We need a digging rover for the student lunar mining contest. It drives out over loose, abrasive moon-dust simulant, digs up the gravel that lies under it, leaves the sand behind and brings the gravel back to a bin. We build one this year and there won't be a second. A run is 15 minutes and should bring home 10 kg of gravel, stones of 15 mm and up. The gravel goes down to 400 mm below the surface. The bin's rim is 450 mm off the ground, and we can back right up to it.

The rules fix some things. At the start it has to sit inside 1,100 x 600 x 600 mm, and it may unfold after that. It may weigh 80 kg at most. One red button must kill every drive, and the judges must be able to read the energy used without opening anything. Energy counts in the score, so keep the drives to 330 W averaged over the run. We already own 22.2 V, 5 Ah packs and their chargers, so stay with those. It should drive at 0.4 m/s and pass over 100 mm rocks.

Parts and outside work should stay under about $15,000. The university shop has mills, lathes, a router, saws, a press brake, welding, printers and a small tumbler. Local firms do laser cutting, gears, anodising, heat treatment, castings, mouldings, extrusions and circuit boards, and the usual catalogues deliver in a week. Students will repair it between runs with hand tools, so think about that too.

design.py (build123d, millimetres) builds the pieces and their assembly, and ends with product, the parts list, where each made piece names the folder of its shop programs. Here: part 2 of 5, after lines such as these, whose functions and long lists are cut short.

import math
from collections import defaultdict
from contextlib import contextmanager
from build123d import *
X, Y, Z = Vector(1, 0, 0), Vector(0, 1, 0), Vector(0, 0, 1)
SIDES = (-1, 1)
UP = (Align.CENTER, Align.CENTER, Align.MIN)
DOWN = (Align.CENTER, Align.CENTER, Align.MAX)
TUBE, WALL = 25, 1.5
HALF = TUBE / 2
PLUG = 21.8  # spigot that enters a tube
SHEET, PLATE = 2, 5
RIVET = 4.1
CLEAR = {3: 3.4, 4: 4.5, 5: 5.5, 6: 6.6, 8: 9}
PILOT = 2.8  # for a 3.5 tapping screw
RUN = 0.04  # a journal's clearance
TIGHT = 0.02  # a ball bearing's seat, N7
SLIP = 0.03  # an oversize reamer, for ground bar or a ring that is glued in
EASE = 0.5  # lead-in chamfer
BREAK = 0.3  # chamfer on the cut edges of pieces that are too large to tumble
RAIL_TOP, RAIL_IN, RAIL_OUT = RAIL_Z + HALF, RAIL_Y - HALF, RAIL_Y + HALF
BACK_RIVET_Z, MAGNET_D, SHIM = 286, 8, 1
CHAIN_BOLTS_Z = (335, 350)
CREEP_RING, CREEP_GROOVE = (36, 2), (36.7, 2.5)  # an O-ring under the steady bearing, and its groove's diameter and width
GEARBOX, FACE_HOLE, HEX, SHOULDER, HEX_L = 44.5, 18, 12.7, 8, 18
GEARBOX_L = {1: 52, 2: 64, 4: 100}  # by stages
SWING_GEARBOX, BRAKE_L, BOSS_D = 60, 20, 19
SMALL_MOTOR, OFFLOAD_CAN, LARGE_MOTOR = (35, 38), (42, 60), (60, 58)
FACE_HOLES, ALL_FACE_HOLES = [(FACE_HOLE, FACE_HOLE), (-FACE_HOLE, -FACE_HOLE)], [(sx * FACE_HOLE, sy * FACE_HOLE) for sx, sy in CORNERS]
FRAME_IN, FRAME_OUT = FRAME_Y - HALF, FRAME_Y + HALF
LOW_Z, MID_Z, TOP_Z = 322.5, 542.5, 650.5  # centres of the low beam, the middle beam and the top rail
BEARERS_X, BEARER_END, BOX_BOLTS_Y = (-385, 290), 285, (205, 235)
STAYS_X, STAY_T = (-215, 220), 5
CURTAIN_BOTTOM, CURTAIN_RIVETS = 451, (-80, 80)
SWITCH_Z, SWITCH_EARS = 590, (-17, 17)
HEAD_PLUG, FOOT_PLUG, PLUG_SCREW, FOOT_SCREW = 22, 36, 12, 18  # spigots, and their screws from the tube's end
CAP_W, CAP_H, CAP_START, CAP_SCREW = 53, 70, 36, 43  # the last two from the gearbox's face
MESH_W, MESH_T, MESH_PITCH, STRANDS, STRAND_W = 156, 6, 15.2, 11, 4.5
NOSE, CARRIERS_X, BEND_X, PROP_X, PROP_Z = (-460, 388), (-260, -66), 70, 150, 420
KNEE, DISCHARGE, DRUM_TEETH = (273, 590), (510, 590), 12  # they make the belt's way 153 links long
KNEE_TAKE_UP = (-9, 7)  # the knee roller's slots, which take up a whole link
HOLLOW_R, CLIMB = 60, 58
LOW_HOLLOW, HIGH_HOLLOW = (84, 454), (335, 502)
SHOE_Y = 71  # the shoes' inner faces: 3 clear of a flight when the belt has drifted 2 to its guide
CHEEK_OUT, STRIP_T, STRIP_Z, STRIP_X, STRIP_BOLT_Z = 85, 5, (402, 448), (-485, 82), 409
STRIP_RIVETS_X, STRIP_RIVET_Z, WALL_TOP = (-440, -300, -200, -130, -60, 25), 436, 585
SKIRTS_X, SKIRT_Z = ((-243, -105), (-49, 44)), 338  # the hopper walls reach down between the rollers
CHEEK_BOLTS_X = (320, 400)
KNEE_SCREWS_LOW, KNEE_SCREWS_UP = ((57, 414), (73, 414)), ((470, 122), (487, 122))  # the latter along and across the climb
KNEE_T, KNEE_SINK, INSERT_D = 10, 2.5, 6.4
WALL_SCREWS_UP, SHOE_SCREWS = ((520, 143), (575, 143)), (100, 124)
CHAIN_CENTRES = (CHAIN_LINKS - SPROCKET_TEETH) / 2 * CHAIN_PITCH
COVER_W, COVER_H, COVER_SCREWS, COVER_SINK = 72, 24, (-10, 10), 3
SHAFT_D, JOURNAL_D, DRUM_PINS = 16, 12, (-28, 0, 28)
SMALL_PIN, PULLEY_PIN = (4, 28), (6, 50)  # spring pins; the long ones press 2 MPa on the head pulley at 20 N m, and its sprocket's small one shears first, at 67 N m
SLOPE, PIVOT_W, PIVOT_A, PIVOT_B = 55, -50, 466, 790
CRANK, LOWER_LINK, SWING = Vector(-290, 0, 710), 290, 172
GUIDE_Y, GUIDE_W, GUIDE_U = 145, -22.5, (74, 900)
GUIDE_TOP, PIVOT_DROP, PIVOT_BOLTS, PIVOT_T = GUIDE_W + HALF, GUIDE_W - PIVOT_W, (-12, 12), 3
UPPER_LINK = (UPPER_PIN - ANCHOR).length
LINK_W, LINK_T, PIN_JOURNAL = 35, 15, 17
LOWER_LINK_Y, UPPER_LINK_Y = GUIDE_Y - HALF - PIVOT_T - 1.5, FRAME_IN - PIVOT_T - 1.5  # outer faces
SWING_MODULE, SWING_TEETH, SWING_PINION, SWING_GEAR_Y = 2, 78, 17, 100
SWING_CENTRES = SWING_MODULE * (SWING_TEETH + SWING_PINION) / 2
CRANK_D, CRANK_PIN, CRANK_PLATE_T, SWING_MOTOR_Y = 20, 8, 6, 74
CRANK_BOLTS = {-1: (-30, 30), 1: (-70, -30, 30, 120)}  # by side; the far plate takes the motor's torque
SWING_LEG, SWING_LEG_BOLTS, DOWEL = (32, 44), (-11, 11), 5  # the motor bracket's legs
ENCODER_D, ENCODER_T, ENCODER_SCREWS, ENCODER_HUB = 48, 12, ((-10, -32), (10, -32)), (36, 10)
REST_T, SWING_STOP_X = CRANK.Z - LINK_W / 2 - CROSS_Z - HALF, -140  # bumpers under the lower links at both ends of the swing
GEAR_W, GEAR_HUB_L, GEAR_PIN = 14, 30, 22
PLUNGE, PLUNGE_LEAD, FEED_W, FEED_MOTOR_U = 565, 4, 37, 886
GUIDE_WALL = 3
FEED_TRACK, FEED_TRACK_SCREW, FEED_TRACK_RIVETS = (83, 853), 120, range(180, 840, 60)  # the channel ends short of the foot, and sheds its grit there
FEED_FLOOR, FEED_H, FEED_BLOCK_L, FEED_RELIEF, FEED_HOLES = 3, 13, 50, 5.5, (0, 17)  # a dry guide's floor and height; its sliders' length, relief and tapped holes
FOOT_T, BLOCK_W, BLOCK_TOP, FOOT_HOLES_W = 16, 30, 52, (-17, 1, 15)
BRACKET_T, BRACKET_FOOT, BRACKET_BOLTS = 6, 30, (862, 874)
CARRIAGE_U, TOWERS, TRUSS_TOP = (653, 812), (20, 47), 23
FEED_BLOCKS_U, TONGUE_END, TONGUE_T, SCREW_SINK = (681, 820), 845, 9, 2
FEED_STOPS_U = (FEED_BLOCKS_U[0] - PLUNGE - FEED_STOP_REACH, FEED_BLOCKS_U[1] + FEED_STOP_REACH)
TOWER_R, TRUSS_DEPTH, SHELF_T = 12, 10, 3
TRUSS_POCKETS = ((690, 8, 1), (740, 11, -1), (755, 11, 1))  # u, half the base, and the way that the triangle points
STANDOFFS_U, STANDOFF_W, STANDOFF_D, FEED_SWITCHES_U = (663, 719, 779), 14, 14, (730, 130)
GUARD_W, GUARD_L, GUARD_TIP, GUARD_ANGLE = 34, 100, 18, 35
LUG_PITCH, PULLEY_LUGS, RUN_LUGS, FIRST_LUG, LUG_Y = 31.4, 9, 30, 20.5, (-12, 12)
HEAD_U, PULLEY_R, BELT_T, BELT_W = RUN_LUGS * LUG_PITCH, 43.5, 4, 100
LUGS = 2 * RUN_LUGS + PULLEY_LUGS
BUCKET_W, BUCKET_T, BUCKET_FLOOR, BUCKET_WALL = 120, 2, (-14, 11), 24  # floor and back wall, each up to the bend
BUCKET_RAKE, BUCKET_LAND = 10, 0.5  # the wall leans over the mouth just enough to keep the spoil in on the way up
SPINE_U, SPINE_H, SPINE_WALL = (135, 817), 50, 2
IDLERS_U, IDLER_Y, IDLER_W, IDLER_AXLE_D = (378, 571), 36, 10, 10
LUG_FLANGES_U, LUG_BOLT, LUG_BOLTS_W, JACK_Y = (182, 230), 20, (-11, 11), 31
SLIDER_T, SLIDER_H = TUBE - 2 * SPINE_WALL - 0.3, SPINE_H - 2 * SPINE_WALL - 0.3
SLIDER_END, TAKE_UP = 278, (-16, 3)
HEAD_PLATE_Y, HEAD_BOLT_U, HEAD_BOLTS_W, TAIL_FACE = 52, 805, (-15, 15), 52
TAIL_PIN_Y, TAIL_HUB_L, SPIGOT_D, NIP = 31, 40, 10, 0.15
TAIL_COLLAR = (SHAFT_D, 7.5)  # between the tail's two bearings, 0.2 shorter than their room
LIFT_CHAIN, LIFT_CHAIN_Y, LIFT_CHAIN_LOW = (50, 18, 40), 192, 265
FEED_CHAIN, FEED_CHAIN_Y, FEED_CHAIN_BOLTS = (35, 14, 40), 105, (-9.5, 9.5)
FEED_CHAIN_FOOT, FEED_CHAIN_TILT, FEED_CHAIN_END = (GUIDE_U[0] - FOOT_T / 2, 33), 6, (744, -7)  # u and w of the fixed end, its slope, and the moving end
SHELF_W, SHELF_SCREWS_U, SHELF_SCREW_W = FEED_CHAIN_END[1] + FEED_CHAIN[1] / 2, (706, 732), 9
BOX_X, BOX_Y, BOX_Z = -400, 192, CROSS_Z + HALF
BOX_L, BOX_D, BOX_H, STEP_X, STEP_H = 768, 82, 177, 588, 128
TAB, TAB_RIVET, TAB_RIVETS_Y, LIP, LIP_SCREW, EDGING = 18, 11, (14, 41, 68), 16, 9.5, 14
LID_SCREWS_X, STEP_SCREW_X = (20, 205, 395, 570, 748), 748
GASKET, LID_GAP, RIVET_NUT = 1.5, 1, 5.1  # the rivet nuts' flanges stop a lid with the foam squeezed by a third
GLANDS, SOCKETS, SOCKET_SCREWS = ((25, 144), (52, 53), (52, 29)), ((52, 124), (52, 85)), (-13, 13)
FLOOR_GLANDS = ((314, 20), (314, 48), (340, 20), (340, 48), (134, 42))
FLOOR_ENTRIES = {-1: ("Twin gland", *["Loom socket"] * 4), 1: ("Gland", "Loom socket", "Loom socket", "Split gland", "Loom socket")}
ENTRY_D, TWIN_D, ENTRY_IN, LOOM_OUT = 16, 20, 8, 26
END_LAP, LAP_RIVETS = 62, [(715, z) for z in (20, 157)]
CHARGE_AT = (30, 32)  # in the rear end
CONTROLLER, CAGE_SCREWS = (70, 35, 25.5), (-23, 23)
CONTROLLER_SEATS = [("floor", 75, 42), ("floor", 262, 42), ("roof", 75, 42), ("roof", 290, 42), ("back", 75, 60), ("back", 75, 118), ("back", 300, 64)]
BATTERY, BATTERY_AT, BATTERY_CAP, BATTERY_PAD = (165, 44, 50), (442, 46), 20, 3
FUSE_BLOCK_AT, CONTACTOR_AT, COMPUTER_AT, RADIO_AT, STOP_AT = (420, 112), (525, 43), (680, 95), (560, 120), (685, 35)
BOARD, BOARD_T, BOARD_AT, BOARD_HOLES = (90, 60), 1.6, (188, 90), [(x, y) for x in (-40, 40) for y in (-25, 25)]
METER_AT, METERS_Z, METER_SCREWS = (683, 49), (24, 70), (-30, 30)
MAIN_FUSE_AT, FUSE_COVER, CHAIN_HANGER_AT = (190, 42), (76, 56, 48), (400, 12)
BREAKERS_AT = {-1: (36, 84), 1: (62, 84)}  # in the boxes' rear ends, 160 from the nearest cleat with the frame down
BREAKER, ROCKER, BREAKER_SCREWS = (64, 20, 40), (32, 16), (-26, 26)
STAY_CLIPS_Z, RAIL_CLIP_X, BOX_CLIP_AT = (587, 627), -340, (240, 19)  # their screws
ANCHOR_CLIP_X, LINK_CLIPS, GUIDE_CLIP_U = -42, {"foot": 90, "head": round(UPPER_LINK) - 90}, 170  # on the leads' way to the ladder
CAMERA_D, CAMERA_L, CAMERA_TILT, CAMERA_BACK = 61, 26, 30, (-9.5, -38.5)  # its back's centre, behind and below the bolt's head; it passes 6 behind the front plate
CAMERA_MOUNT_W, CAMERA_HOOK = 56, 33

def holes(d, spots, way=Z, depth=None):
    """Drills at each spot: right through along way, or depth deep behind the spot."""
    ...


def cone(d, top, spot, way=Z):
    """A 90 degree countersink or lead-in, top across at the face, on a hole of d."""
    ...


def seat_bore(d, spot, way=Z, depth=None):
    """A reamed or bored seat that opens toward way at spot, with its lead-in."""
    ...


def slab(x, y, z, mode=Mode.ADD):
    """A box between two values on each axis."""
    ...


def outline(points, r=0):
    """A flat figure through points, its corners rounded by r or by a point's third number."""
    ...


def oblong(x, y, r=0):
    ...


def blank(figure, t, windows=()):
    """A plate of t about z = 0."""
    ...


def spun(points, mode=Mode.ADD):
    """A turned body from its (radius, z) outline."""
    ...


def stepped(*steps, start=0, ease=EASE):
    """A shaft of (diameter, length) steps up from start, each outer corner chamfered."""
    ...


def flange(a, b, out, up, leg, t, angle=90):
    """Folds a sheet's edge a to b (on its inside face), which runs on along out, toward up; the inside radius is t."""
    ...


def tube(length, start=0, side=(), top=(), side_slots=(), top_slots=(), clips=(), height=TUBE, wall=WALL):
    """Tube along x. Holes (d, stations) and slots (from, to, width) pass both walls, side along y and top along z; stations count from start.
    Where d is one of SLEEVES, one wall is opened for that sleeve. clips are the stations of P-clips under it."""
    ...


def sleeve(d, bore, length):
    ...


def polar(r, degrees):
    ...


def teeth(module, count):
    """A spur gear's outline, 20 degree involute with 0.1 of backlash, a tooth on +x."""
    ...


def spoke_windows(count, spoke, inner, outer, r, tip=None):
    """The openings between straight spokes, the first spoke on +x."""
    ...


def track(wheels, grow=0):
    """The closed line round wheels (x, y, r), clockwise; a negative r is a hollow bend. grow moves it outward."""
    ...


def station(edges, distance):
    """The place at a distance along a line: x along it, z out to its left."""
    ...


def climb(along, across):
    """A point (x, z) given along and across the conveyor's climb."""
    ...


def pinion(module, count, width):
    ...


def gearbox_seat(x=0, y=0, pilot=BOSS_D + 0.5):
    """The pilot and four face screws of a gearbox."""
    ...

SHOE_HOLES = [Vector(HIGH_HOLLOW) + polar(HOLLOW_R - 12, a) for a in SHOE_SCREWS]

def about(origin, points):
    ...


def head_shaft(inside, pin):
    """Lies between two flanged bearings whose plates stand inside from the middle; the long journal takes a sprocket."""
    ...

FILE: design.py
def make_discharge_shaft():
    return head_shaft(CHEEK_OUT - PLATE, SMALL_PIN[0])


def make_cheek():
    top, end = TOP_Z + 9.5, DISCHARGE[0] + 35
    edge = [climb(462, 100), climb(462, 155), climb(681, 155), (412, top), (432, 628), (end, 628), (end, 553), (345, 533), (285, 520), (240, 550), climb(560, 100)]
    windows = [outline(about(DISCHARGE, [(300, 575), (345, 575), (345, 635), (300, 635)]), 6), outline(about(DISCHARGE, [(228, 575), (250, 570), (255, 610), (285, 635), (245, 640), (222, 605)]), 5)]
    with BuildPart() as piece:
        blank(outline(about(DISCHARGE, edge), 4), PLATE, windows)
        holes(28 - TIGHT, [(0, 0)])  # seat of a flanged 6001
        gearbox_seat(-CHAIN_CENTRES)
        with BuildSketch(Pos(Vector(KNEE) - Vector(DISCHARGE)) * Rot(0, 0, 90 + CLIMB / 2)), Locations((sum(KNEE_TAKE_UP) / 2, 0)):
            SlotCenterToCenter(KNEE_TAKE_UP[1] - KNEE_TAKE_UP[0], CLEAR[5])  # take-up
        extrude(amount=PLATE, both=True, mode=Mode.SUBTRACT)
        holes(5, about(DISCHARGE, [(x, TOP_Z) for x in CHEEK_BOLTS_X]))
        holes(4, [*about(DISCHARGE, [climb(*p) for p in (*KNEE_SCREWS_UP, *WALL_SCREWS_UP)]), *((-CHAIN_CENTRES / 2, w) for w in COVER_SCREWS)])
        holes(3.8, about(DISCHARGE, SHOE_HOLES))
    return piece.part


STRIP_BOLTS = [(x, STRIP_BOLT_Z) for x in (NOSE[0], *CARRIERS_X)]
STRIP_RIVETS = [(x, STRIP_RIVET_Z) for x in STRIP_RIVETS_X]


def make_side_strip():
    with BuildPart() as piece:
        blank(oblong(*zip(*about(LOW_HOLLOW, zip(STRIP_X, STRIP_Z))), 2), STRIP_T)
        holes(5, about(LOW_HOLLOW, STRIP_BOLTS))
        holes(4, about(LOW_HOLLOW, KNEE_SCREWS_LOW))
        holes(RIVET, about(LOW_HOLLOW, STRIP_RIVETS))
    return piece.part


def make_hopper_wall():
    skirts = [p for a, b in SKIRTS_X for p in ((a, 422), (a, SKIRT_Z), (b, SKIRT_Z), (b, 422))]
    edge = [(STRIP_X[0], 422), *skirts[:-1], (44, 431), (97, 431), climb(440, 139), climb(502, 139), climb(502, 130), climb(608, 130), (STRIP_X[0], WALL_TOP)]
    with BuildPart() as piece:
        blank(outline(about(LOW_HOLLOW, edge), 2), SHEET)
        holes(RIVET, about(LOW_HOLLOW, STRIP_RIVETS))
        holes(CLEAR[4], about(LOW_HOLLOW, [climb(*p) for p in WALL_SCREWS_UP]))
    return piece.part


def make_hopper_front():
    with BuildPart() as piece:
        blank(oblong((-CHEEK_OUT - 15, CHEEK_OUT + 15), (CURTAIN_BOTTOM - MID_Z, HALF), 2), SHEET)
        holes(RIVET, [(y, 0) for y in CURTAIN_RIVETS])
        holes(CLEAR[5], [(0, 0)])
    return piece.part


def make_cheek_spacer():
    return sleeve(12, CLEAR[5], FRAME_IN - CHEEK_OUT)


def shoe(first, last, inner):
    """The sector that holds the belt's edge in a hollow bend."""
    outer, middle = HOLLOW_R - MESH_T / 2 - 0.3, (first + last) / 2
    arcs = [Edge.make_three_point_arc(*(polar(r, a) for a in (first, middle, last))) for r in (outer, inner)]
    sector = Face(Wire([*arcs, *(Edge.make_line(polar(inner, a), polar(outer, a)) for a in (first, last))]))
    return sector.fillet_2d(2, sector.vertices())


def make_near_knee():
    edge = [(48, 379), (48, 426), (100, 426), climb(440, 135), climb(497, 135), climb(497, 100), (166, 410), (135, 386), (100, 379)]
    with BuildPart() as piece:
        extrude(outline(about(LOW_HOLLOW, edge), 4), amount=KNEE_T)
        extrude(outline(about(LOW_HOLLOW, [(88, 388), (120, 391), (136, 401), (130, 407), (108, 396), (88, 394)]), 2), amount=20, mode=Mode.SUBTRACT)
        extrude(shoe(270, 270 + CLIMB, 46), amount=CHEEK_OUT - SHOE_Y, dir=-Z)
        spots = about(LOW_HOLLOW, [*KNEE_SCREWS_LOW, *(climb(*p) for p in KNEE_SCREWS_UP)])
        holes(CLEAR[4], spots)
        holes(8.2, [(*p, KNEE_T) for p in spots], Z, KNEE_SINK)
        holes(INSERT_D, about(LOW_HOLLOW, [(PROP_X, PROP_Z)]))
    return piece.part


def make_far_knee():
    with BuildPart() as piece:
        add(mirror(make_near_knee(), Plane.XY, mode=Mode.PRIVATE))
    return piece.part


def make_knee_spacer():
    return sleeve(12, CLEAR[5], FRAME_IN - CHEEK_OUT - KNEE_T)


def make_return_shoe():
    with BuildPart() as piece:
        blank(shoe(88, 136, 40), CHEEK_OUT - PLATE - SHOE_Y)
        holes(PILOT, about(HIGH_HOLLOW, SHOE_HOLES))
    return piece.part


def make_drive_cover():
    reach = (CHAIN_CENTRES + COVER_W) / 2
    with BuildPart() as piece:
        extrude(oblong((-reach, reach), (-COVER_W / 2, COVER_W / 2), 14), amount=COVER_H)
        chamfer(piece.edges().group_by(Axis.Z)[-1], 2)
        extrude(oblong((2.5 - reach, reach - 2.5), (2.5 - COVER_W / 2, COVER_W / 2 - 2.5), 11.5), amount=COVER_H - 2, mode=Mode.SUBTRACT)
        with Locations(*((0, w) for w in COVER_SCREWS)):
            Cylinder(6, COVER_H, align=UP)
        holes(CLEAR[4], [(0, w) for w in COVER_SCREWS])
        holes(8.2, [(0, w, COVER_H) for w in COVER_SCREWS], Z, COVER_SINK)
        slab((-reach - 1, -reach + 4), (-5, 5), (0, 18), Mode.SUBTRACT)  # cable way and drain
    return piece.part


# Four-bar

def link(length, broken):
    bar = extrude(oblong((-LINK_W / 2, length + LINK_W / 2), (-LINK_W / 2, LINK_W / 2), LINK_W / 2 - 0.5), amount=LINK_T, dir=-Z)
    if broken:
        chamfer(bar.edges().filter_by(Plane.XY), BREAK)
    seat_bore(14, (length, 0, 0))


def make_lower_link(broken=True):
    with BuildPart() as piece:
        link(LOWER_LINK, broken)
        seat_bore(CRANK_D, (0, 0, 0))
        holes(CRANK_PIN, [(0, 0, -LINK_T / 2)], Y)
    return piece.part


def make_upper_link(broken=True):
    with BuildPart() as piece:
        link(UPPER_LINK, broken)
        seat_bore(14, (0, 0, 0))
        holes(4, [(x, 0, -LINK_T) for x in LINK_CLIPS.values()], -Z, 9)
    return piece.part


CRANK_PINS = (-LOWER_LINK_Y + LINK_T / 2, SWING_GEAR_Y - GEAR_PIN, LOWER_LINK_Y - LINK_T / 2)


def make_cross_shaft():
    with BuildPart() as piece:
        stepped((CRANK_D, 2 * LOWER_LINK_Y), start=-LOWER_LINK_Y)
        holes(CRANK_PIN, [(0, 0, y) for y in CRANK_PINS], Y)
    return piece.part


def make_swing_gear():
    with BuildPart() as piece:
        extrude(teeth(SWING_MODULE, SWING_TEETH), amount=GEAR_W, dir=-Z)
        Cylinder(20, GEAR_HUB_L, align=DOWN)
        for window in spoke_windows(6, 10, 24, 66, 6):
            extrude(window, amount=GEAR_W, dir=-Z, mode=Mode.SUBTRACT)
        seat_bore(CRANK_D, (0, 0, -GEAR_HUB_L), -Z)
        holes(CRANK_PIN, [(0, 0, -GEAR_PIN)], Y)
    return piece.part


def make_swing_pinion():
    return pinion(SWING_MODULE, SWING_PINION, HEX_L)


def crank_plate(side, edge):
    blank(outline([(-20, 20, 16), (20, 20, 16), *edge], 5), CRANK_PLATE_T)
    seat_bore(24, (0, 0, -side * CRANK_PLATE_T / 2), Z * -side)
    holes(6, [(x, TOP_Z - CRANK.Z) for x in CRANK_BOLTS[side]])


SWING_BOLTS, SWING_DOWELS = ([(s * sum(SWING_LEG) / 2, z) for s in SIDES for z in rows] for rows in (SWING_LEG_BOLTS, [0]))


def make_near_crank_plate():
    with BuildPart() as piece:
        crank_plate(-1, [(40, -47), (40, -72), (-40, -72), (-40, -47)])
        holes(3, ENCODER_SCREWS)
    return piece.part


def make_far_crank_plate():
    left, right, low = CRANK_BOLTS[1][0] - 10, CRANK_BOLTS[1][-1] + 10, -SWING_CENTRES - 19
    with BuildPart() as piece:
        crank_plate(1, [(34, -47), (right, -47), (right, -72), (75, -80), (46, low), (-46, low), (left, -72), (left, -47), (-34, -47)])
        holes(CLEAR[5], [(STAYS_X[0] - CRANK.X, TOP_Z - CRANK.Z), *((x, z - SWING_CENTRES) for x, z in SWING_BOLTS)])
        holes(DOWEL + SLIP, [(x, z - SWING_CENTRES) for x, z in SWING_DOWELS])
        holes(21, [(0, -SWING_CENTRES)])
    return piece.part


SWING_BRACKET_H = FRAME_IN - CRANK_PLATE_T - SWING_MOTOR_Y


def make_swing_bracket():
    """Holds the gearbox by its boss; two dowels, reamed through it and the crank plate together, keep the gears' centres."""
    half, leg, reach = SWING_GEARBOX / 2, SWING_LEG_BOLTS[1] + 6, SWING_LEG[1]
    edge = [(reach, leg), (SWING_LEG[0], leg, 3.2), (24, half), (-24, half), (-SWING_LEG[0], leg, 3.2), (-reach, leg)]
    with BuildPart() as piece:
        extrude(outline([*edge, *((-x, -y, *r) for x, y, *r in edge)], 2), amount=PLATE)
        for s in SIDES:
            extrude(oblong([s * x for x in SWING_LEG], (-leg, leg), 2), amount=SWING_BRACKET_H)
        gearbox_seat(pilot=BOSS_D)
        holes(CLEAR[5], SWING_BOLTS)
        holes(DOWEL - TIGHT, SWING_DOWELS)
    return piece.part


HOOD_L = GEARBOX_L[4] + SMALL_MOTOR[1] + BRAKE_L - 4


def make_swing_hood():
    """A pitched roof that sheds the spoil from the swing motor and its leads; its gable keeps it from the gears."""
    half, t = SWING_GEARBOX / 2, 2
    roof = [(-half, -20), (-half, half + 1), (0, 2 * half), (46, 15), (47.5, 16.5), (0, 2 * half + 3), (-half - t, half + 2), (-half - t, -20)]
    with BuildPart() as piece:
        extrude(Plane.XZ * outline(roof), amount=HOOD_L)
        extrude(Plane.XZ * oblong((-55, 55), (half + 1, SWING_CENTRES - 23), 4), amount=t)
        holes(CLEAR[3], [(-half, -CAP_SCREW, z) for z in (-12, 12)], X, t)
    return piece.part


def stop_seat():
    """Where a bumper lies on the swing stop, square to the stowed link."""
    tilt, along = math.radians(180 - SWING), SWING_STOP_X - CRANK.X
    return Pos(0, 0, CRANK.Z + along * math.tan(tilt) - (LINK_W / 2 + REST_T) / math.cos(tilt) - TOP_Z - HALF) * Rot(0, SWING - 180, 0)


def make_swing_stop():
    with BuildPart() as piece:
        slab((-HALF, HALF), (-HALF - 2.2, HALF + 2.2), (-6, 60))
        slab((-TUBE, TUBE), (-HALF - 0.2, HALF + 0.2), (-6, 0), Mode.SUBTRACT)
        split(bisect_by=Plane(stop_seat()), keep=Keep.BOTTOM)
        holes(INSERT_D, [(0, 0, 0)], -Z, 12)
    return piece.part


def make_pivot_plate():
    with BuildPart() as piece:
        blank(outline([(-22, PIVOT_DROP + 11), (22, PIVOT_DROP + 11), (22, PIVOT_DROP - 11), (11, -13, 11), (-11, -13, 11), (-22, PIVOT_DROP - 11)], 3), PIVOT_T)
        holes(10, [(0, 0)])
        holes(CLEAR[5], [(x, PIVOT_DROP) for x in PIVOT_BOLTS])
    return piece.part


PIN_SLEEVE = LOWER_LINK_Y - UPPER_LINK_Y


def pivot_pin(journal):
    """Its shoulder bears on the inner pivot plate at z = 0."""
    tail = TUBE + 2 * PIVOT_T - 0.6
    with BuildPart() as piece:
        stepped((18, 3), (12 - RUN, journal), (10 - RUN, tail), start=-journal - 3, ease=0.3)
        holes(6, [(0, 0, tail)], Z, 19)
    return piece.part


def make_pivot_pin():
    return pivot_pin(PIN_JOURNAL)


def make_long_pivot_pin():
    return pivot_pin(PIN_JOURNAL + PIN_SLEEVE)


def make_pivot_sleeve():
    return sleeve(18, 12.2, PIN_SLEEVE)


def make_pivot_spacer():
    return sleeve(13, 10.2, TUBE)


# Guides; each block's origin lies on the screw

def make_guide_tube():
    first, last = GUIDE_U
    bolts = [u + a for u in (PIVOT_A, PIVOT_B) for a in PIVOT_BOLTS]
    with BuildPart() as piece:
        add(tube(last - first, first, top=[(CLEAR[5], BRACKET_BOLTS)], side=[(CLEAR[5], bolts), (PILOT, [u + a for u in FEED_SWITCHES_U for a in SWITCH_EARS])],
                 clips=[GUIDE_CLIP_U], wall=GUIDE_WALL))
        holes(RIVET, [(u - first, 0, HALF) for u in FEED_TRACK_RIVETS], Z, GUIDE_WALL)
        holes(4, [(u - first, 0, HALF) for u in (FEED_TRACK_SCREW, *FEED_STOPS_U)], Z, GUIDE_WALL)
        holes(CLEAR[5], [(FOOT_SCREW, 0, -HALF)], -Z, GUIDE_WALL)
    return piece.part


def make_guide_foot():
    """A screw from below draws its spigot onto the tube's floor, so that the feed screw's thrust cannot tip it."""
    plug, half, r = GUIDE_W - FEED_W, PLUG / 2 + WALL - GUIDE_WALL, BLOCK_W / 2
    floor = plug - HALF + GUIDE_WALL
    with BuildPart() as piece:
        with BuildSketch():
            Circle(r)
            add(oblong((plug - HALF, 0), (-r, r)))
        extrude(amount=-FOOT_T)
        extrude(oblong((floor, floor + 2 * half), (-half, half), 2), amount=FOOT_PLUG)
        chamfer(piece.edges().group_by(Axis.Z)[-1], 2 * EASE)
        for face, way in ((0, Z), (-FOOT_T, -Z)):  # for two flanged 608, which take the screw's thrust both ways
            seat_bore(22 - TIGHT, (0, 0, face), way)
        holes(5, [(plug, 0, FOOT_SCREW)], X)
        for s in SIDES:
            holes(5, [(w - FEED_W, s * r, -FOOT_T / 2) for w in FOOT_HOLES_W], Y * s, 13)
    return piece.part


def make_feed_motor_bracket():
    floor = GUIDE_TOP - FEED_W
    with BuildPart() as piece:
        slab((floor, 23), (-24, 24), (-BRACKET_T, 0))
        slab((floor, floor + BRACKET_T), (-24, 24), (-BRACKET_FOOT, 0))
        gearbox_seat(pilot=21)
        holes(5, [(floor, 0, u - FEED_MOTOR_U) for u in BRACKET_BOLTS], -X, BRACKET_T)
    return piece.part


CARRIAGE_BASE = GUIDE_TOP + FEED_H
FEED_MAGNETS = [(TRUSS_POCKETS[1][0], TRUSS_TOP - 7.5), (TRUSS_POCKETS[0][0], CARRIAGE_BASE + 7)]  # u and w

def make_carriage():
    """Its two sliders lie as far apart as the rail allows, the upper one under a tongue; at the rated cut the lower bears 780 N, 2 MPa on its liners."""
    along = lambda u: u - CARRIAGE_U[0]
    last, end, r = along(CARRIAGE_U[1]), along(TONGUE_END), BLOCK_W / 2
    base, deck, top = (w - FEED_W for w in (CARRIAGE_BASE, TRUSS_TOP, BLOCK_TOP))
    edge = [(0, base), (end, base), (end, base + TONGUE_T), (last, base + TONGUE_T, 3.2), (last, top), (last - TOWERS[1], top), (last - TOWERS[1], deck, 3.2),
            (TOWERS[0], deck, 3.2), (TOWERS[0], top), (0, top)]
    heights = {1: (base + 2, deck), -1: (deck - 2, base)}
    pockets = [outline([(along(u) - half, heights[way][0]), (along(u) + half, heights[way][0]), (along(u), heights[way][1])], 2.6) for u, half, way in TRUSS_POCKETS]
    with BuildPart() as piece:
        extrude(Plane.XZ * outline(edge), amount=r, both=True)
        fillet(piece.edges().filter_by(Axis.X).group_by(Axis.Z)[-1], TOWER_R)
        for s in SIDES:
            for pocket in pockets:
                extrude(Plane.XZ.offset(s * r) * pocket, amount=TRUSS_DEPTH, dir=Y * s, mode=Mode.SUBTRACT)
        holes(20, [(last, 0, 0)], X, TOWERS[1])  # M20 x 1.5 for the lead nut
        holes(14.5, [(0, 0, 0)], -X, TOWERS[0])
        for u in STANDOFFS_U:
            seat_bore(STANDOFF_D + SLIP, (along(u), r, STANDOFF_W - FEED_W), Y)
            cone(STANDOFF_D + SLIP, STANDOFF_D + SLIP + 2 * EASE, (along(u), -r, STANDOFF_W - FEED_W), -Y)
        holes(CLEAR[4], [(along(u) + x, 0) for u in FEED_BLOCKS_U for x in FEED_HOLES])
        holes(7.5, [(along(FEED_BLOCKS_U[0]) + x, 0, deck) for x in FEED_HOLES], Z, SCREW_SINK)
        holes(4, [(along(u), -r, SHELF_SCREW_W - FEED_W) for u in SHELF_SCREWS_U], -Y, 12)  # for the chain shelf
    return piece.part


GUARD_SCREWS = [(0, w - sum(FOOT_HOLES_W[:2]) / 2) for w in FOOT_HOLES_W[:2]]


def make_spoil_guard():
    end = GUARD_L - FOOT_T / 2
    with BuildPart() as piece:
        slab((-FOOT_T / 2, end), (-GUARD_W / 2, GUARD_W / 2), (0, SHEET))
        flange((end, -GUARD_W / 2, SHEET), (end, GUARD_W / 2, SHEET), X, Z, GUARD_TIP, SHEET, GUARD_ANGLE)
        holes(CLEAR[5], GUARD_SCREWS)
    return piece.part


CHAIN_SEAT_Y = GUIDE_Y - BLOCK_W / 2
CHAIN_SHELF_AT = Pos(FEED_CHAIN_END[0], CHAIN_SEAT_Y, SHELF_W)
CHAIN_ANGLE_AT = Pos(FEED_CHAIN_FOOT[0], CHAIN_SEAT_Y, FEED_CHAIN_FOOT[1]) * Rot(0, -FEED_CHAIN_TILT, 0) * Pos(0, 0, -FEED_CHAIN[1] / 2)
CHAIN_SEAT_BOLTS = [(0, FEED_CHAIN_Y - CHAIN_SEAT_Y + y) for y in FEED_CHAIN_BOLTS]


def make_chain_shelf():
    """Screwed to the far carriage; the chain's moving end hangs under it, below the standoffs."""
    length = (SHELF_SCREWS_U[0] - 7 - FEED_CHAIN_END[0], 8)
    with BuildPart() as piece:
        slab(length, (-40, 0), (0, SHELF_T))
        slab(length, (-SHELF_T, 0), (0, 25))
        holes(STANDOFF_D + 1, [(STANDOFFS_U[1] - FEED_CHAIN_END[0], 0, STANDOFF_W - SHELF_W)], Y, SHELF_T)
        holes(CLEAR[4], [(u - FEED_CHAIN_END[0], 0, SHELF_SCREW_W - SHELF_W) for u in SHELF_SCREWS_U], Y, SHELF_T)
        holes(CLEAR[4], CHAIN_SEAT_BOLTS, -Z, SHELF_T)
    return piece.part


def make_chain_angle():
    """Screwed to the far guide's foot at a slope, so that the chain's fixed leg points over its loop at every depth."""
    with BuildPart() as piece:
        slab((-11, 8), (-40, 0), (-SHELF_T, 0))
        slab((-11, 8), (-SHELF_T, 0), (-32, 0))
        holes(CLEAR[5], [(CHAIN_ANGLE_AT.inverse() * Pos(FEED_CHAIN_FOOT[0], CHAIN_SEAT_Y, w)).position for w in FOOT_HOLES_W[1:]], Y, SHELF_T)
        holes(CLEAR[4], CHAIN_SEAT_BOLTS, Z, SHELF_T)
    return piece.part


# Ladder

LUG_BOLTS_U = (LUG_FLANGES_U[0] - LUG_BOLT, LUG_FLANGES_U[1] + LUG_BOLT)
BELT_WHEELS = [(0, 0, LUG_PITCH * PULLEY_LUGS / 2 / math.pi), (HEAD_U, 0, LUG_PITCH * PULLEY_LUGS / 2 / math.pi)]
CORD_R = BELT_WHEELS[0][2]
LUG_PLACES = [station(track(BELT_WHEELS), math.pi * CORD_R + FIRST_LUG + k * LUG_PITCH) * Pos(0, 0, PULLEY_R + BELT_T - CORD_R) for k in range(LUGS)]


def take_up_slots(u, way):
    """Two slots along the ladder, in which bolts at u travel as the tail is jacked out."""
    with BuildSketch(mode=Mode.PRIVATE) as slots:
        with Locations(*((u + way * sum(TAKE_UP) / 2, w) for w in LUG_BOLTS_W)):
            SlotCenterToCenter(TAKE_UP[1] - TAKE_UP[0], CLEAR[6])
    return slots.faces()


def make_spine():
    spots = lambda points: [(u - SPINE_U[0], 0, w) for u, w in points]
    with BuildPart() as piece:
        add(tube(SPINE_U[1] - SPINE_U[0], height=SPINE_H, wall=SPINE_WALL))
        holes(CLEAR[6], spots((LUG_BOLTS_U[1], w) for w in LUG_BOLTS_W), Y)
        holes(SPIGOT_D, spots((HEAD_BOLT_U, w) for w in HEAD_BOLTS_W), Y)
        holes(IDLER_AXLE_D + SLIP, spots((u, 0) for u in IDLERS_U), Y)
        holes(STANDOFF_D + SLIP, spots((u, STANDOFF_W) for u in STANDOFFS_U), Y)
        for slot in take_up_slots(LUG_BOLTS_U[0] - SPINE_U[0], 1):
            extrude(Plane.XZ * slot, amount=TUBE, both=True, mode=Mode.SUBTRACT)
    return piece.part


def make_tail_slider():
    """It fills the spine under both pairs of tension lugs, whose bolts clamp the walls on it."""
    with BuildPart() as piece:
        blank(outline([(-SLIDER_H / 2, -SLIDER_H / 2, 22), (SLIDER_END, -SLIDER_H / 2), (SLIDER_END, SLIDER_H / 2), (-SLIDER_H / 2, SLIDER_H / 2, 22)], 3), SLIDER_T,
              [*take_up_slots(LUG_BOLTS_U[1], -1), oblong((LUG_BOLTS_U[0] + 12, LUG_BOLTS_U[1] - 14), (-16, 16), 5)])
        for s in SIDES:  # for two flanged 6001
            seat_bore(28 - TIGHT, (0, 0, s * SLIDER_T / 2), Z * s)
        holes(CLEAR[6], [(77, 0), (128, 0), *((LUG_BOLTS_U[0], w) for w in LUG_BOLTS_W)])
    return piece.part


def make_tension_lug():
    with BuildPart() as piece:
        slab((0, 32), (-20, 20), (0, 5))
        slab((0, 5), (-20, 20), (0, 30))
        holes(CLEAR[6], [(LUG_BOLT, w) for w in LUG_BOLTS_W])
        holes(CLEAR[8], [(0, 0, JACK_Y - HALF)], X)
    return piece.part


def make_tail_shaft():
    """The first of its two bearings is pressed home against the collar."""
    length = 2 * TAIL_FACE
    journal = (JOURNAL_D, (length - TAIL_COLLAR[1]) / 2)
    with BuildPart() as piece:
        stepped(journal, TAIL_COLLAR, journal, start=-length / 2)
        for s in SIDES:
            holes(6, [(0, 0, s * length / 2)], Z * s, 15)
            holes(4, [(0, 0, s * TAIL_PIN_Y)], Y)
    return piece.part


def make_tail_pulley():
    with BuildPart() as piece:
        stepped((2 * PULLEY_R, TAIL_FACE - 23), start=23 - TAIL_FACE)
        Cylinder(8, TAIL_HUB_L, align=DOWN)
        for window in spoke_windows(6, 7, 17, 28, 2):
            extrude(window, amount=TAIL_FACE, dir=-Z, mode=Mode.SUBTRACT)
        holes(JOURNAL_D, [(0, 0)])
        holes(4, [(0, 0, TAIL_PIN_Y - TAIL_FACE)], Y)  # cross pin, driven in through the rim
        for s in SIDES:
            holes(5, [(0, s * 65, TAIL_PIN_Y - TAIL_FACE)], Y * s, 50)
    return piece.part


def make_head_pulley():
    with BuildPart() as piece:
        Cylinder(PULLEY_R, BELT_W)
        with PolarLocations(PULLEY_R - 2, PULLEY_LUGS):  # a flute for each pair of lugs
            Cylinder(10.5, BELT_W, mode=Mode.SUBTRACT)
        for y in LUG_Y:  # a groove under each row of lugs lets the sand out
            spun([(PULLEY_R - 11, y - 3), (PULLEY_R + 1, y - 3), (PULLEY_R + 1, y + 3), (PULLEY_R - 11, y + 3)], Mode.SUBTRACT)
        holes(SHAFT_D, [(0, 0)])
        for z in DRUM_PINS:  # three cross pins are driven home from a flute, and punched out from the other side
            holes(PULLEY_PIN[0], [bottom := (-PULLEY_PIN[1] / 2, 0, z)], -X, 2 * PULLEY_R)
            holes(3, [bottom], X, PULLEY_R)
            cone(3, PULLEY_PIN[0], bottom, X)
    return piece.part


def make_head_shaft():
    return head_shaft(HEAD_PLATE_Y, PULLEY_PIN[0])


def head_plate(side):
    blank(outline([(HEAD_BOLT_U - HEAD_U - 10, -28), (-CHAIN_CENTRES - 20, -37), (37, -37, 16), (37, 37, 16), (-CHAIN_CENTRES - 20, 37), (HEAD_BOLT_U - HEAD_U - 10, 28)], 6), PLATE)
    seat_bore(28 - TIGHT, (0, 0, side * PLATE / 2), Z * side)  # for a flanged 6001
    holes(SPIGOT_D, [(HEAD_BOLT_U - HEAD_U, w) for w in HEAD_BOLTS_W])
    holes(4, [(-CHAIN_CENTRES / 2, w) for w in COVER_SCREWS])


def make_near_head_plate():
    with BuildPart() as piece:
        head_plate(-1)
        gearbox_seat(-CHAIN_CENTRES)
    return piece.part


def make_far_head_plate():
    with BuildPart() as piece:
        head_plate(1)
        holes(LARGE_MOTOR[0] + 1, [(-CHAIN_CENTRES, 0)])
    return piece.part


def make_head_spacer():
    """One spigot locates a head plate. The other fits the spine and stops just short of its fellow, so that the bolt can only nip the walls."""
    with BuildPart() as piece:
        stepped((SPIGOT_D - RUN, HALF - NIP), (18, HEAD_PLATE_Y - HALF), (SPIGOT_D - RUN, PLATE - 0.5), start=NIP, ease=0.3)
        holes(CLEAR[6], [(0, 0)])
    return piece.part


def through_rod(d, reach, thread, depth):
    """Ground bar that passes the spine in one piece; both ends are tapped."""
    with BuildPart() as piece:
        stepped((d, 2 * reach), start=-reach)
        for s in SIDES:
            holes(thread, [(0, 0, s * reach)], Z * s, depth)
    return piece.part


def make_standoff():
    return through_rod(STANDOFF_D, GUIDE_Y + BLOCK_W / 2, 6, 18)


def make_standoff_flange():
    return sleeve(20, STANDOFF_D + SLIP, 8)


def make_idler():
    with BuildPart() as piece:
        extrude(Face(Wire.make_circle(PULLEY_R)), amount=IDLER_W)
        for window in spoke_windows(8, 4.5, 12, PULLEY_R - 4.5, 1.2):
            extrude(window, amount=IDLER_W, dir=Z, mode=Mode.SUBTRACT)
        holes(12, [(0, 0)])  # reamed for a bush
    return piece.part


def make_idler_axle():
    return through_rod(IDLER_AXLE_D, IDLER_Y + IDLER_W + 0.3, 5, 13)


def make_idler_spacer():
    return sleeve(16, IDLER_AXLE_D + 0.2, IDLER_Y - 1.2 - HALF)


BUCKET_LEAN = polar(1, 90 + BUCKET_RAKE)  # up the back wall, in x and z
BUCKET_BACK = polar(1, BUCKET_RAKE)
BUCKET_LIP = Vector(BUCKET_FLOOR[1], 2 * BUCKET_T) + BUCKET_BACK * (BUCKET_T + BUCKET_LAND) + BUCKET_LEAN * BUCKET_WALL
BUCKET_PLATES = (-(BUCKET_W - BUCKET_T) / 2, 0, (BUCKET_W - BUCKET_T) / 2)


def make_bucket(bevelled=True):
    t, back, side = BUCKET_T, BUCKET_FLOOR[1], BUCKET_W / 2
    with BuildPart() as piece:
        slab(BUCKET_FLOOR, (-side, side), (0, t))
        flange((back, -side, t), (back, side, t), X, Z, BUCKET_WALL, t, 90 + BUCKET_RAKE)
        holes(CLEAR[5], [(0, y) for y in LUG_Y])
        if bevelled:  # cutting edge, relieved on its trailing side
            extrude(Plane.XZ * outline([tuple(BUCKET_LIP + p)[:2] for p in ((-1, 1), (3, -3), (3, 1))]), amount=side, both=True, mode=Mode.SUBTRACT)
    return piece.part


def make_bucket_divider():
    """Three stand in a bucket, one at each end, welded to its floor and its wall."""
    tip = BUCKET_LIP - BUCKET_BACK * BUCKET_LAND
    root = tip - BUCKET_LEAN * ((tip.Y - BUCKET_T) / BUCKET_LEAN.Y)
    with BuildPart() as piece:
        blank(outline([(BUCKET_FLOOR[0], BUCKET_T), (root.X, root.Y, BUCKET_T + 0.3), (tip.X, tip.Y), (BUCKET_FLOOR[0], tip.Y)]), BUCKET_T)
    return piece.part


# Electronics boxes; side is -1 for the near box and 1 for the far one

def seat(side, wall, x, across):
    """A place on the inside of a box, z off the wall."""
    origin, normal = {"floor": ((x, side * across, SHEET), Z), "roof": ((x, side * across, BOX_H - SHEET), -Z), "back": ((x, side * SHEET, across), Y * side)}[wall]
    return Plane(origin, x_dir=X, z_dir=normal).location


BATTERY_CAPS = [Rot(0, 0, a) * Pos(BATTERY[0] / 2, 0) for a in (0, 180)]
CAP_SCREWS = [(-BATTERY_CAP / 2, s * (BATTERY[1] / 2 + 4.2)) for s in SIDES]
UNIT_SCREWS = [(-20, 0), (20, 0)]
COVER_FEET = [(s * (FUSE_COVER[0] / 2 - 5), 0) for s in SIDES]
HANGER_SCREWS = [(x, 0) for x in (-15, 15)]


def wall_holes(side):
    """Each seat in a box, with the diameter and pattern of its holes."""
    found = [(seat(side, *s), 3.8, [(0, y) for y in CAGE_SCREWS]) for s in CONTROLLER_SEATS[:7 if side < 0 else 6]]
    found += [(seat(side, "floor", *BATTERY_AT) * cap, CLEAR[3], CAP_SCREWS) for cap in BATTERY_CAPS]
    found += [(seat(side, "floor", x - BOX_X, y - BOX_Y), CLEAR[5], [(0, 0)]) for x in BEARERS_X for y in BOX_BOLTS_Y]
    found += [(seat(side, "floor", *spot), (TWIN_D if kind == "Twin gland" else ENTRY_D) + 0.2, [(0, 0)]) for spot, kind in zip(FLOOR_GLANDS, FLOOR_ENTRIES[side])]
    found += [(seat(side, "back", *FUSE_BLOCK_AT), CLEAR[4], UNIT_SCREWS)]
    if side > 0:
        found += [(seat(side, "back", *spot), RIVET, [(0, 0)]) for spot in LAP_RIVETS]
        return found + [(seat(side, "back", *spot), CLEAR[4], UNIT_SCREWS) for spot in (COMPUTER_AT, RADIO_AT)]
    fuse = seat(side, "floor", *MAIN_FUSE_AT)
    found += [(fuse, CLEAR[4], UNIT_SCREWS), (fuse, 3.8, COVER_FEET), (fuse, 24, [(0, 0)])]
    return found + [(seat(side, "roof", *CONTACTOR_AT), CLEAR[4], UNIT_SCREWS), (seat(side, "floor", *BOX_CLIP_AT), PILOT, [(0, 0)]),
                    (seat(side, "back", *BOARD_AT), CLEAR[3], BOARD_HOLES), (seat(side, "floor", *METER_AT), 3.8, [(x, 0) for x in METER_SCREWS]),
                    (seat(side, "floor", *CHAIN_HANGER_AT), RIVET, HANGER_SCREWS)]


def box_shell(side, roof):
    # The bend reliefs at the corners are filled with silicone, which is left undrawn
    t, bend, out = SHEET, 2 * SHEET, Y * side
    with BuildPart() as piece:
        rear = [(BOX_L - t, bend), (BOX_L - t, STEP_H), (roof - t, STEP_H), (roof - t, BOX_H - bend)] if side < 0 else [(BOX_L - bend, bend), (BOX_L - bend, BOX_H - bend)]
        edge = [(t, bend), *rear, (t, BOX_H - bend)]
        extrude(Plane.XZ * outline(edge), amount=t, dir=out)
        for level, inward, length in ((0, Z, BOX_L), (BOX_H, -Z, roof)):
            first, last, face = t + bend, length - t - bend, level + inward.Z * t
            flange((first, side * t, face + inward.Z * t), (last, side * t, face + inward.Z * t), -inward, out, BOX_D - 2 * bend, t)
            flange((first, side * (BOX_D - bend), face), (last, side * (BOX_D - bend), face), out, inward, LIP - bend, t)
            holes(RIVET_NUT, [(x, side * BOX_D, level + inward.Z * LIP_SCREW) for x in LID_SCREWS_X if x < length], out, t)
            for x, way in ((first, -X), (last, X)):
                flange((x, side * (bend + t), face), (x, side * (BOX_D - bend - t), face), way, inward, TAB - bend, t)
                holes(RIVET, [(x + way.X * bend, side * y, level + inward.Z * TAB_RIVET) for y in TAB_RIVETS_Y], way, t)
        for place, d, pattern in wall_holes(side):
            holes(d, [(place * Pos(*p)).position for p in pattern], Plane(place).z_dir, t)
    return piece.part


def make_near_box_shell():
    return box_shell(-1, STEP_X)


def make_far_box_shell():
    return box_shell(1, BOX_L)


def rocker_window(y, z):
    return oblong((y - ROCKER[1] / 2 - 0.3, y + ROCKER[1] / 2 + 0.3), (z - ROCKER[0] / 2 - 0.3, z + ROCKER[0] / 2 + 0.3), 1)


def make_box_step():
    t, bend = SHEET, 2 * SHEET
    first, last, near, far = STEP_X + t, BOX_L - bend, -BOX_D + bend + t, -t
    with BuildPart() as piece:
        slab((first, last), (-BOX_D + bend, far), (STEP_H - t, STEP_H))
        flange((first, near, STEP_H), (first, far, STEP_H), -X, Z, BOX_H - STEP_H - t, t)
        flange((last, near, STEP_H - t), (last, far, STEP_H - t), X, -Z, STEP_H - bend, t)
        flange((first, -BOX_D + bend, STEP_H - t), (last, -BOX_D + bend, STEP_H - t), -Y, -Z, LIP - bend, t)
        slab((STEP_X - t, STEP_X), (-BOX_D, near), (STEP_H + 2 * t, BOX_H))
        slab((BOX_L - t, BOX_L), (-BOX_D, near), (0, STEP_H - bend - t))
        holes(22.3, [(STOP_AT[0], -STOP_AT[1], STEP_H)], Z, t)  # 22 mm panel hole
        holes(ENTRY_D + 0.2, [(BOX_L, -CHARGE_AT[0], CHARGE_AT[1])], X, t)
        depth, level = BREAKERS_AT[-1]
        extrude(Plane.YZ.offset(BOX_L) * rocker_window(-depth, level), amount=t, dir=-X, mode=Mode.SUBTRACT)
        holes(CLEAR[3], [(BOX_L, -depth, level + a) for a in BREAKER_SCREWS], X, t)
        holes(RIVET_NUT, [(STEP_SCREW_X, -BOX_D, STEP_H - LIP_SCREW)], -Y, t)
        for x, z in ((STEP_X, BOX_H - TAB_RIVET), (BOX_L, TAB_RIVET)):
            holes(RIVET, [(x, -y, z) for y in TAB_RIVETS_Y], X, t)
    return piece.part


END_RIVETS = [(y, z) for y in TAB_RIVETS_Y for z in (TAB_RIVET, BOX_H - TAB_RIVET)]


def make_box_front():
    with BuildPart() as piece:
        blank(oblong((0, BOX_D), (0, BOX_H), 1), SHEET, [oblong((y - 12, y + 12), (z - 8, z + 8), 1) for y, z in SOCKETS])
        holes(RIVET, END_RIVETS)
        holes(ENTRY_D + 0.2, GLANDS)
        holes(CLEAR[3], [(y, z + a) for y, z in SOCKETS for a in SOCKET_SCREWS])
    return piece.part


def make_box_end():
    """Its flange laps the far box's back wall."""
    t = SHEET
    with BuildPart() as piece:
        slab((t, BOX_D), (0, BOX_H), (-t / 2, t / 2))
        flange((t, 0, -t / 2), (t, BOX_H, -t / 2), -X, -Z, END_LAP - 2 * t, t)
        holes(RIVET, END_RIVETS)
        holes(RIVET, [(0, z, x - BOX_L + t / 2) for x, z in LAP_RIVETS], X, t)
        holes(ENTRY_D + 0.2, [CHARGE_AT])
        depth, level = BREAKERS_AT[1]
        extrude(rocker_window(depth, level), amount=t, both=True, mode=Mode.SUBTRACT)
        holes(CLEAR[3], [(depth, level + a) for a in BREAKER_SCREWS])
    return piece.part


def lid_screws(side):
    low = [(x, LIP_SCREW) for x in LID_SCREWS_X]
    return low + [(x, BOX_H - LIP_SCREW) for x in LID_SCREWS_X if side > 0 or x < STEP_X] + [(STEP_SCREW_X, STEP_H - LIP_SCREW)] * (side < 0)


def lid(side, t, border=0, hole=CLEAR[3]):
    def figure(a):
        step = [(BOX_L - a, STEP_H - a), (STEP_X - a, STEP_H - a, 3.5), (STEP_X - a, BOX_H - a)] if side < 0 else [(BOX_L - a, BOX_H - a)]
        return outline([(a, a), (BOX_L - a, a), *step, (a, BOX_H - a)], 2)

    with BuildPart() as piece:
        blank(figure(0), t, [figure(border)] if border else [])
        holes(hole, lid_screws(side))
    return piece.part


def make_window():
    return lid(-1, 3)


def make_window_edging():
    return lid(-1, SHEET, EDGING)


def make_window_gasket():
    return lid(-1, GASKET, LIP, 7.2)


def make_far_lid():
    return lid(1, 3)


def make_lid_gasket():
    return lid(1, GASKET, LIP, 7.2)


def make_controller_cage():
    x, y, h = CONTROLLER[0] / 2 + 0.2, CONTROLLER[1] / 2 + 0.2, CONTROLLER[2]
    with BuildPart() as piece:
        extrude(oblong((-x - 2, x + 2), (-y - 2, y + 2), 2), amount=h + 2)
        extrude(oblong((-4.5, 4.5), (CAGE_SCREWS[0] - 4.5, CAGE_SCREWS[1] + 4.5), 3), amount=h + 2)
        slab((-x, x), (-y, y), (0, h), Mode.SUBTRACT)
        slab((-x + 8, x - 8), (-y + 4, y - 4), (0, h + 2), Mode.SUBTRACT)
        slab((-x - 3, x + 3), (-y + 4, y - 4), (0, h - 5), Mode.SUBTRACT)  # ways for the leads
        for a in SIDES:
            slab((a * 8, a * (x - 5)), (-y - 3, y + 3), (0, h - 5), Mode.SUBTRACT)
        holes(PILOT, [(0, s, 0) for s in CAGE_SCREWS], -Z, 14)
    return piece.part


def make_battery_cap():
    y, h = BATTERY[1] / 2 + 0.2, BATTERY[2] + BATTERY_PAD
    with BuildPart() as piece:
        extrude(Plane.YZ.offset(2.2) * outline([(-y - 8, 0), (y + 8, 0), (y + 8, 16), (y + 2, 22), (y + 2, h + 2), (-y - 2, h + 2), (-y - 2, 22), (-y - 8, 16)]), amount=BATTERY_CAP + 2.2, dir=-X)
        slab((-BATTERY_CAP, 0.2), (-y, y), (0, h), Mode.SUBTRACT)
        slab((0, 3), (-14, 14), (20, h - 6), Mode.SUBTRACT)  # way for the plug
        holes(4, [(*p, 0) for p in CAP_SCREWS], -Z, 8)  # for heat-set inserts M3
    return piece.part


def make_battery_pad():
    with BuildPart() as piece:
        extrude(oblong((-BATTERY[0] / 2, BATTERY[0] / 2), (-BATTERY[1] / 2, BATTERY[1] / 2), 2), amount=BATTERY_PAD)
    return piece.part


def make_meter_stand():
    with BuildPart() as piece:
        slab((-44, 44), (-7, -3), (0, METERS_Z[1] + 20))
        for x in METER_SCREWS:
            slab((x - 6, x + 6), (-7, 6), (0, 15))
        holes(PILOT, [(x, 0, 0) for x in METER_SCREWS], -Z, 13)
        holes(CLEAR[3], [(x, 0, z) for x in (-18, 18) for z in METERS_Z], Y)
        holes(10, [(0, 0, z) for z in METERS_Z], Y)
    return piece.part


def make_fuse_cover():
    x, y, h = FUSE_COVER[0] / 2, FUSE_COVER[1] / 2, FUSE_COVER[2]
    with BuildPart() as piece:
        extrude(oblong((-x, x), (-y, y), 5), amount=h)
        chamfer(piece.edges().group_by(Axis.Z)[-1], 2)
        extrude(oblong((-x + 10, x - 10), (-y + 2.5, y - 2.5), 2), amount=h - 3, mode=Mode.SUBTRACT)
        holes(PILOT, [(*p, 0) for p in COVER_FEET], -Z, 14)
    return piece.part


def make_chain_hanger():
    reach = LIFT_CHAIN_Y + 2 * LIFT_CHAIN[2] - LIFT_CHAIN[1] / 2 - BOX_Y - CHAIN_HANGER_AT[1]
    with BuildPart() as piece:
        slab((-25, 25), (reach - 65, reach), (0, SHEET))
        slab((-25, 25), (reach - SHEET, reach), (0, 35))
        holes(RIVET, HANGER_SCREWS)
        holes(CLEAR[5], [(0, 0, 10 + z - CHAIN_BOLTS_Z[0]) for z in CHAIN_BOLTS_Z], Y)
    return piece.part


CHAIN_BLOCK_T = LIFT_CHAIN_Y - LIFT_CHAIN[1] / 2 - RAIL_OUT


def make_chain_block():
    with BuildPart() as piece:
        blank(oblong((-42, 26), (-9, 25), 3), CHAIN_BLOCK_T)
        holes(CLEAR[5], [(0, z - CHAIN_BOLTS_Z[0]) for z in CHAIN_BOLTS_Z])
    return piece.part


CAMERA_PLACE = Pos(CAMERA_BACK[0], 0, CAMERA_BACK[1]) * Rot(0, 90 + CAMERA_TILT, 0)
CAMERA_SCREWS = [(0, -9), (0, 9)]


def make_camera_mount():
    """Bolted to an upright face at x = 0, and kept square by a hook over the tube; the camera looks out along x and down."""
    seat_at = lambda along, behind: tuple((CAMERA_PLACE * Pos(along, 0, -behind)).position)[::2]
    tilt, hook = math.radians(CAMERA_TILT), HALF + 0.1
    meeting = lambda x, behind: seat_at((CAMERA_BACK[0] - behind * math.cos(tilt) - x) / math.sin(tilt), behind)
    edge = [(0, hook, 0), (-CAMERA_HOOK, hook), (-CAMERA_HOOK, hook + 4), (6, hook + 4, 3), meeting(6, 0), seat_at(20, 0), seat_at(20, 4), meeting(0, 4)]
    with BuildPart() as piece:
        extrude(Plane.XZ * outline(edge, 1), amount=CAMERA_MOUNT_W / 2, both=True)
        holes(CLEAR[5], [(0, 0, 0)], X)
        holes(CLEAR[3], [(CAMERA_PLACE * Pos(*p)).position for p in CAMERA_SCREWS], Plane(CAMERA_PLACE).z_dir, 4)
    return piece.part


def make_interlock_board():
    with BuildPart() as piece:
        extrude(oblong((-BOARD[0] / 2, BOARD[0] / 2), (-BOARD[1] / 2, BOARD[1] / 2)), amount=BOARD_T)
        holes(3.2, BOARD_HOLES)
    return piece.part


# Bought parts

HEADS = {"ISO7380": {3: (5.7, 1.65, 2), 4: (7.6, 2.2, 2.5), 5: (9.5, 2.75, 3), 6: (10.5, 3.3, 4)}, "ISO4762": {3: (5.5, 3, 2.5), 4: (7, 4, 3), 5: (8.5, 5, 4), 6: (10, 6, 5), 8: (13, 8, 6)}}
NUTS = {3: (5.5, 2.4, 4), 4: (7, 3.2, 5), 5: (8, 4.7, 6.2), 6: (10, 5.2, 7), 8: (13, 6.8, 0)}
PITCH = {3: 0.5, 4: 0.7, 5: 0.8, 6: 1, 8: 1.25, 14: 1, 16: 1.5, 20: 1.5, 22: 1.5}


def hexagon(across, z, height, mode=Mode.ADD):
    extrude(Plane.XY.offset(z) * outline([tuple(polar(across / math.sqrt(3), 60 * k))[:2] for k in range(6)]), amount=height, mode=mode)


def button_screw(d, length, collar=0):
    head, high, key = HEADS["ISO7380"][d]
    rim = [(collar / 2, 0.8), (collar / 2, 0)] if collar else [(head / 2, 0.15 * high), (head / 2, 0)]
    with BuildPart() as piece:
        spun([(0, high), (0.21 * head, high), (0.37 * head, 0.68 * high), (0.45 * head, 0.4 * high), *rim, (d / 2, 0), (d / 2, -length), (0, -length)])
        hexagon(key, 0.4 * high, high, Mode.SUBTRACT)
    return piece.part


def cap_screw(d, length):
    head, high, key = HEADS["ISO4762"][d]
    with BuildPart() as piece:
        spun([(0, high), (0.45 * head, high), (head / 2, 0.9 * high), (head / 2, 0), (d / 2, 0), (d / 2, -length), (0, -length)])
        hexagon(key, 0.45 * high, high, Mode.SUBTRACT)
    return piece.part


def make_axle_screw():
    with BuildPart() as piece:
        spun([(0, 0), (8.96, 0), (4, -4.96), (4, -25), (0, -25)])
        hexagon(5, -3, 3, Mode.SUBTRACT)
    return piece.part


def make_jack_screw():
    with BuildPart() as piece:
        hexagon(13, 0, 5.3)
        Cylinder(4, 80, align=DOWN)
    return piece.part


def make_grommet():
    with BuildPart() as piece:
        spun([(5, 2), (12, 2), (12, 0), (9.75, 0), (9.75, -PLATE), (10.5, -PLATE), (9.5, -PLATE - 2), (5, -PLATE - 2)])
    return piece.part


def make_tapping_screw():
    with BuildPart() as piece:
        spun([(0, 2.9), (2.25, 2.9), (3.3, 1.68), (3.3, 0), (1.75, 0), (1.75, -10.2), (0.35, -13), (0, -13)])
        for size in ((3.4, 0.7), (0.7, 3.4)):
            with Locations((0, 0, 2.9)):
                Box(*size, 2.6, mode=Mode.SUBTRACT)
    return piece.part


def make_insert():
    return sleeve(INSERT_D, 5, 9.5)


def make_small_insert():
    return sleeve(4, 3, 6)


def make_set_screw():
    with BuildPart() as piece:
        Cylinder(2, 8, align=DOWN)
        hexagon(2, -2.5, 2.5, Mode.SUBTRACT)
    return piece.part


def make_dowel():
    with BuildPart() as piece:
        stepped((DOWEL, 16), ease=0.4)
    return piece.part


def make_bumper():
    with BuildPart() as piece:
        extrude(oblong((-10, 10), (-10, 10), 2), amount=REST_T, taper=10)
    return piece.part


def make_encoder():
    with BuildPart() as piece:
        Cylinder(ENCODER_D / 2, ENCODER_T, align=UP)
        extrude(oblong((-16, 16), (ENCODER_SCREWS[0][1] - 5, 0), 3), amount=3)
        holes(CRANK_D + 6.4, [(0, 0)])
        holes(CLEAR[3], ENCODER_SCREWS)
    return piece.part


ENCODER_SET_SCREW = ENCODER_T + 0.5 + ENCODER_HUB[1] / 2


def make_encoder_hub():
    with BuildPart() as piece:
        stepped((CRANK_D + 6, ENCODER_T), ENCODER_HUB, start=0.5)
        holes(CRANK_D + SLIP, [(0, 0)])
        holes(4, [(0, ENCODER_HUB[0] / 2, ENCODER_SET_SCREW)], Y, 10)
    return piece.part


def nut(d):
    across, high, locked = NUTS[d]
    with BuildPart() as piece:
        hexagon(across, 0, high)
        if locked:
            Cylinder(0.46 * across, locked, align=UP)
        holes(d, [(0, 0)])
    return piece.part


def rivet(grip):
    """A 4 mm blind rivet as set."""
    with BuildPart() as piece:
        spun([(1.2, 1.7), (2.7, 1.4), (4.2, 0.6), (4.2, 0), (2, 0), (2, -grip), (2.9, -grip), (2.9, -grip - 1.8), (2.1, -grip - 4), (0, -grip - 4), (0, 0.5), (1.2, 0.5)])
    return piece.part


def make_rivet_nut():
    """An M3 rivet nut as set in 2 mm sheet."""
    with BuildPart() as piece:
        spun([(1.5, LID_GAP), (3.5, LID_GAP), (3.5, 0), (2.5, 0), (2.5, -SHEET), (3.2, -SHEET), (3.2, -3), (2.5, -3), (2.5, -7), (1.5, -7)])
    return piece.part


def make_hub_o_ring():
    bore, cord = CREEP_RING
    with BuildPart() as piece:
        Torus((bore + cord) / 2, cord / 2)
    return piece.part


def make_magnet():
    with BuildPart() as piece:
        Cylinder(MAGNET_D / 2, 8, align=UP)
    return piece.part


def spring_pin(d, length):
    with BuildPart() as piece:
        Cylinder(d / 2, length)
        holes(0.6 * d, [(0, 0)])
        slab((0, d), (-0.2, 0.2), (-length, length), Mode.SUBTRACT)
    return piece.part


def bush(bore, outside, length, collar, t=1):
    with BuildPart() as piece:
        spun([(bore / 2, t), (collar / 2, t), (collar / 2, 0), (outside / 2, 0), (outside / 2, t - length), (bore / 2, t - length)])
    return piece.part


def inner_ring(bore, outside, width):
    return sleeve(bore + 0.32 * (outside - bore), bore, width)


def outer_ring(bore, outside, width, collar=0):
    with BuildPart() as piece:
        Cylinder(outside / 2, width, align=UP)
        if collar:
            Cylinder(collar / 2, 1.5, align=UP)
        holes(bore + 0.32 * (outside - bore) + 0.6, [(0, 0)])
    return piece.part

def gearmotor(stages, motor=SMALL_MOTOR, brake=0, width=GEARBOX, screws=FACE_HOLES):
    """Case of a stackable planetary gearbox and its brushless motor; the face lies on z = 0, the body behind it."""
    length, half = GEARBOX_L[stages], width / 2
    with BuildPart() as piece:
        extrude(oblong((-half, half), (-half, half), 3), amount=length, dir=-Z)
        for seam in (18, *(18 + 12 * k for k in range(1, stages + 1)), length - 4):
            extrude(Plane.XY.offset(-seam) * (oblong((-half - 1, half + 1), (-half - 1, half + 1)) - oblong((0.5 - half, half - 0.5), (0.5 - half, half - 0.5), 3)), amount=0.6, mode=Mode.SUBTRACT)
        holes(9, [(s * (half - 2.75), -s * (half - 2.75), 0) for s in SIDES], Z, 8)  # heads of the two housing screws
        stepped((motor[0] - 8, 3), (motor[0], motor[1] + brake - 3), start=-length - motor[1] - brake, ease=1)
        stepped((BOSS_D - RUN, 3.5), start=-1)  # pilot
        holes(5, [(*p, 0) for p in screws], Z, 13)
        holes(3, [(-half, y, -CAP_SCREW) for y in (-12, 12)], -X, 8)
        holes(17.2, [(0, 0, 0.1)], Z, 22.2)
        holes(15.2, [(0, 0, 3)], Z, 3)
    return piece.part


def hex_output(length=HEX_L):
    with BuildPart() as piece:
        stepped((17, 22), (15, SHOULDER), start=-22, ease=0.2)
        hexagon(HEX, SHOULDER, length - 0.2)
        holes(6, [(0, 0, SHOULDER + length)], Z, 16)
    return piece.part
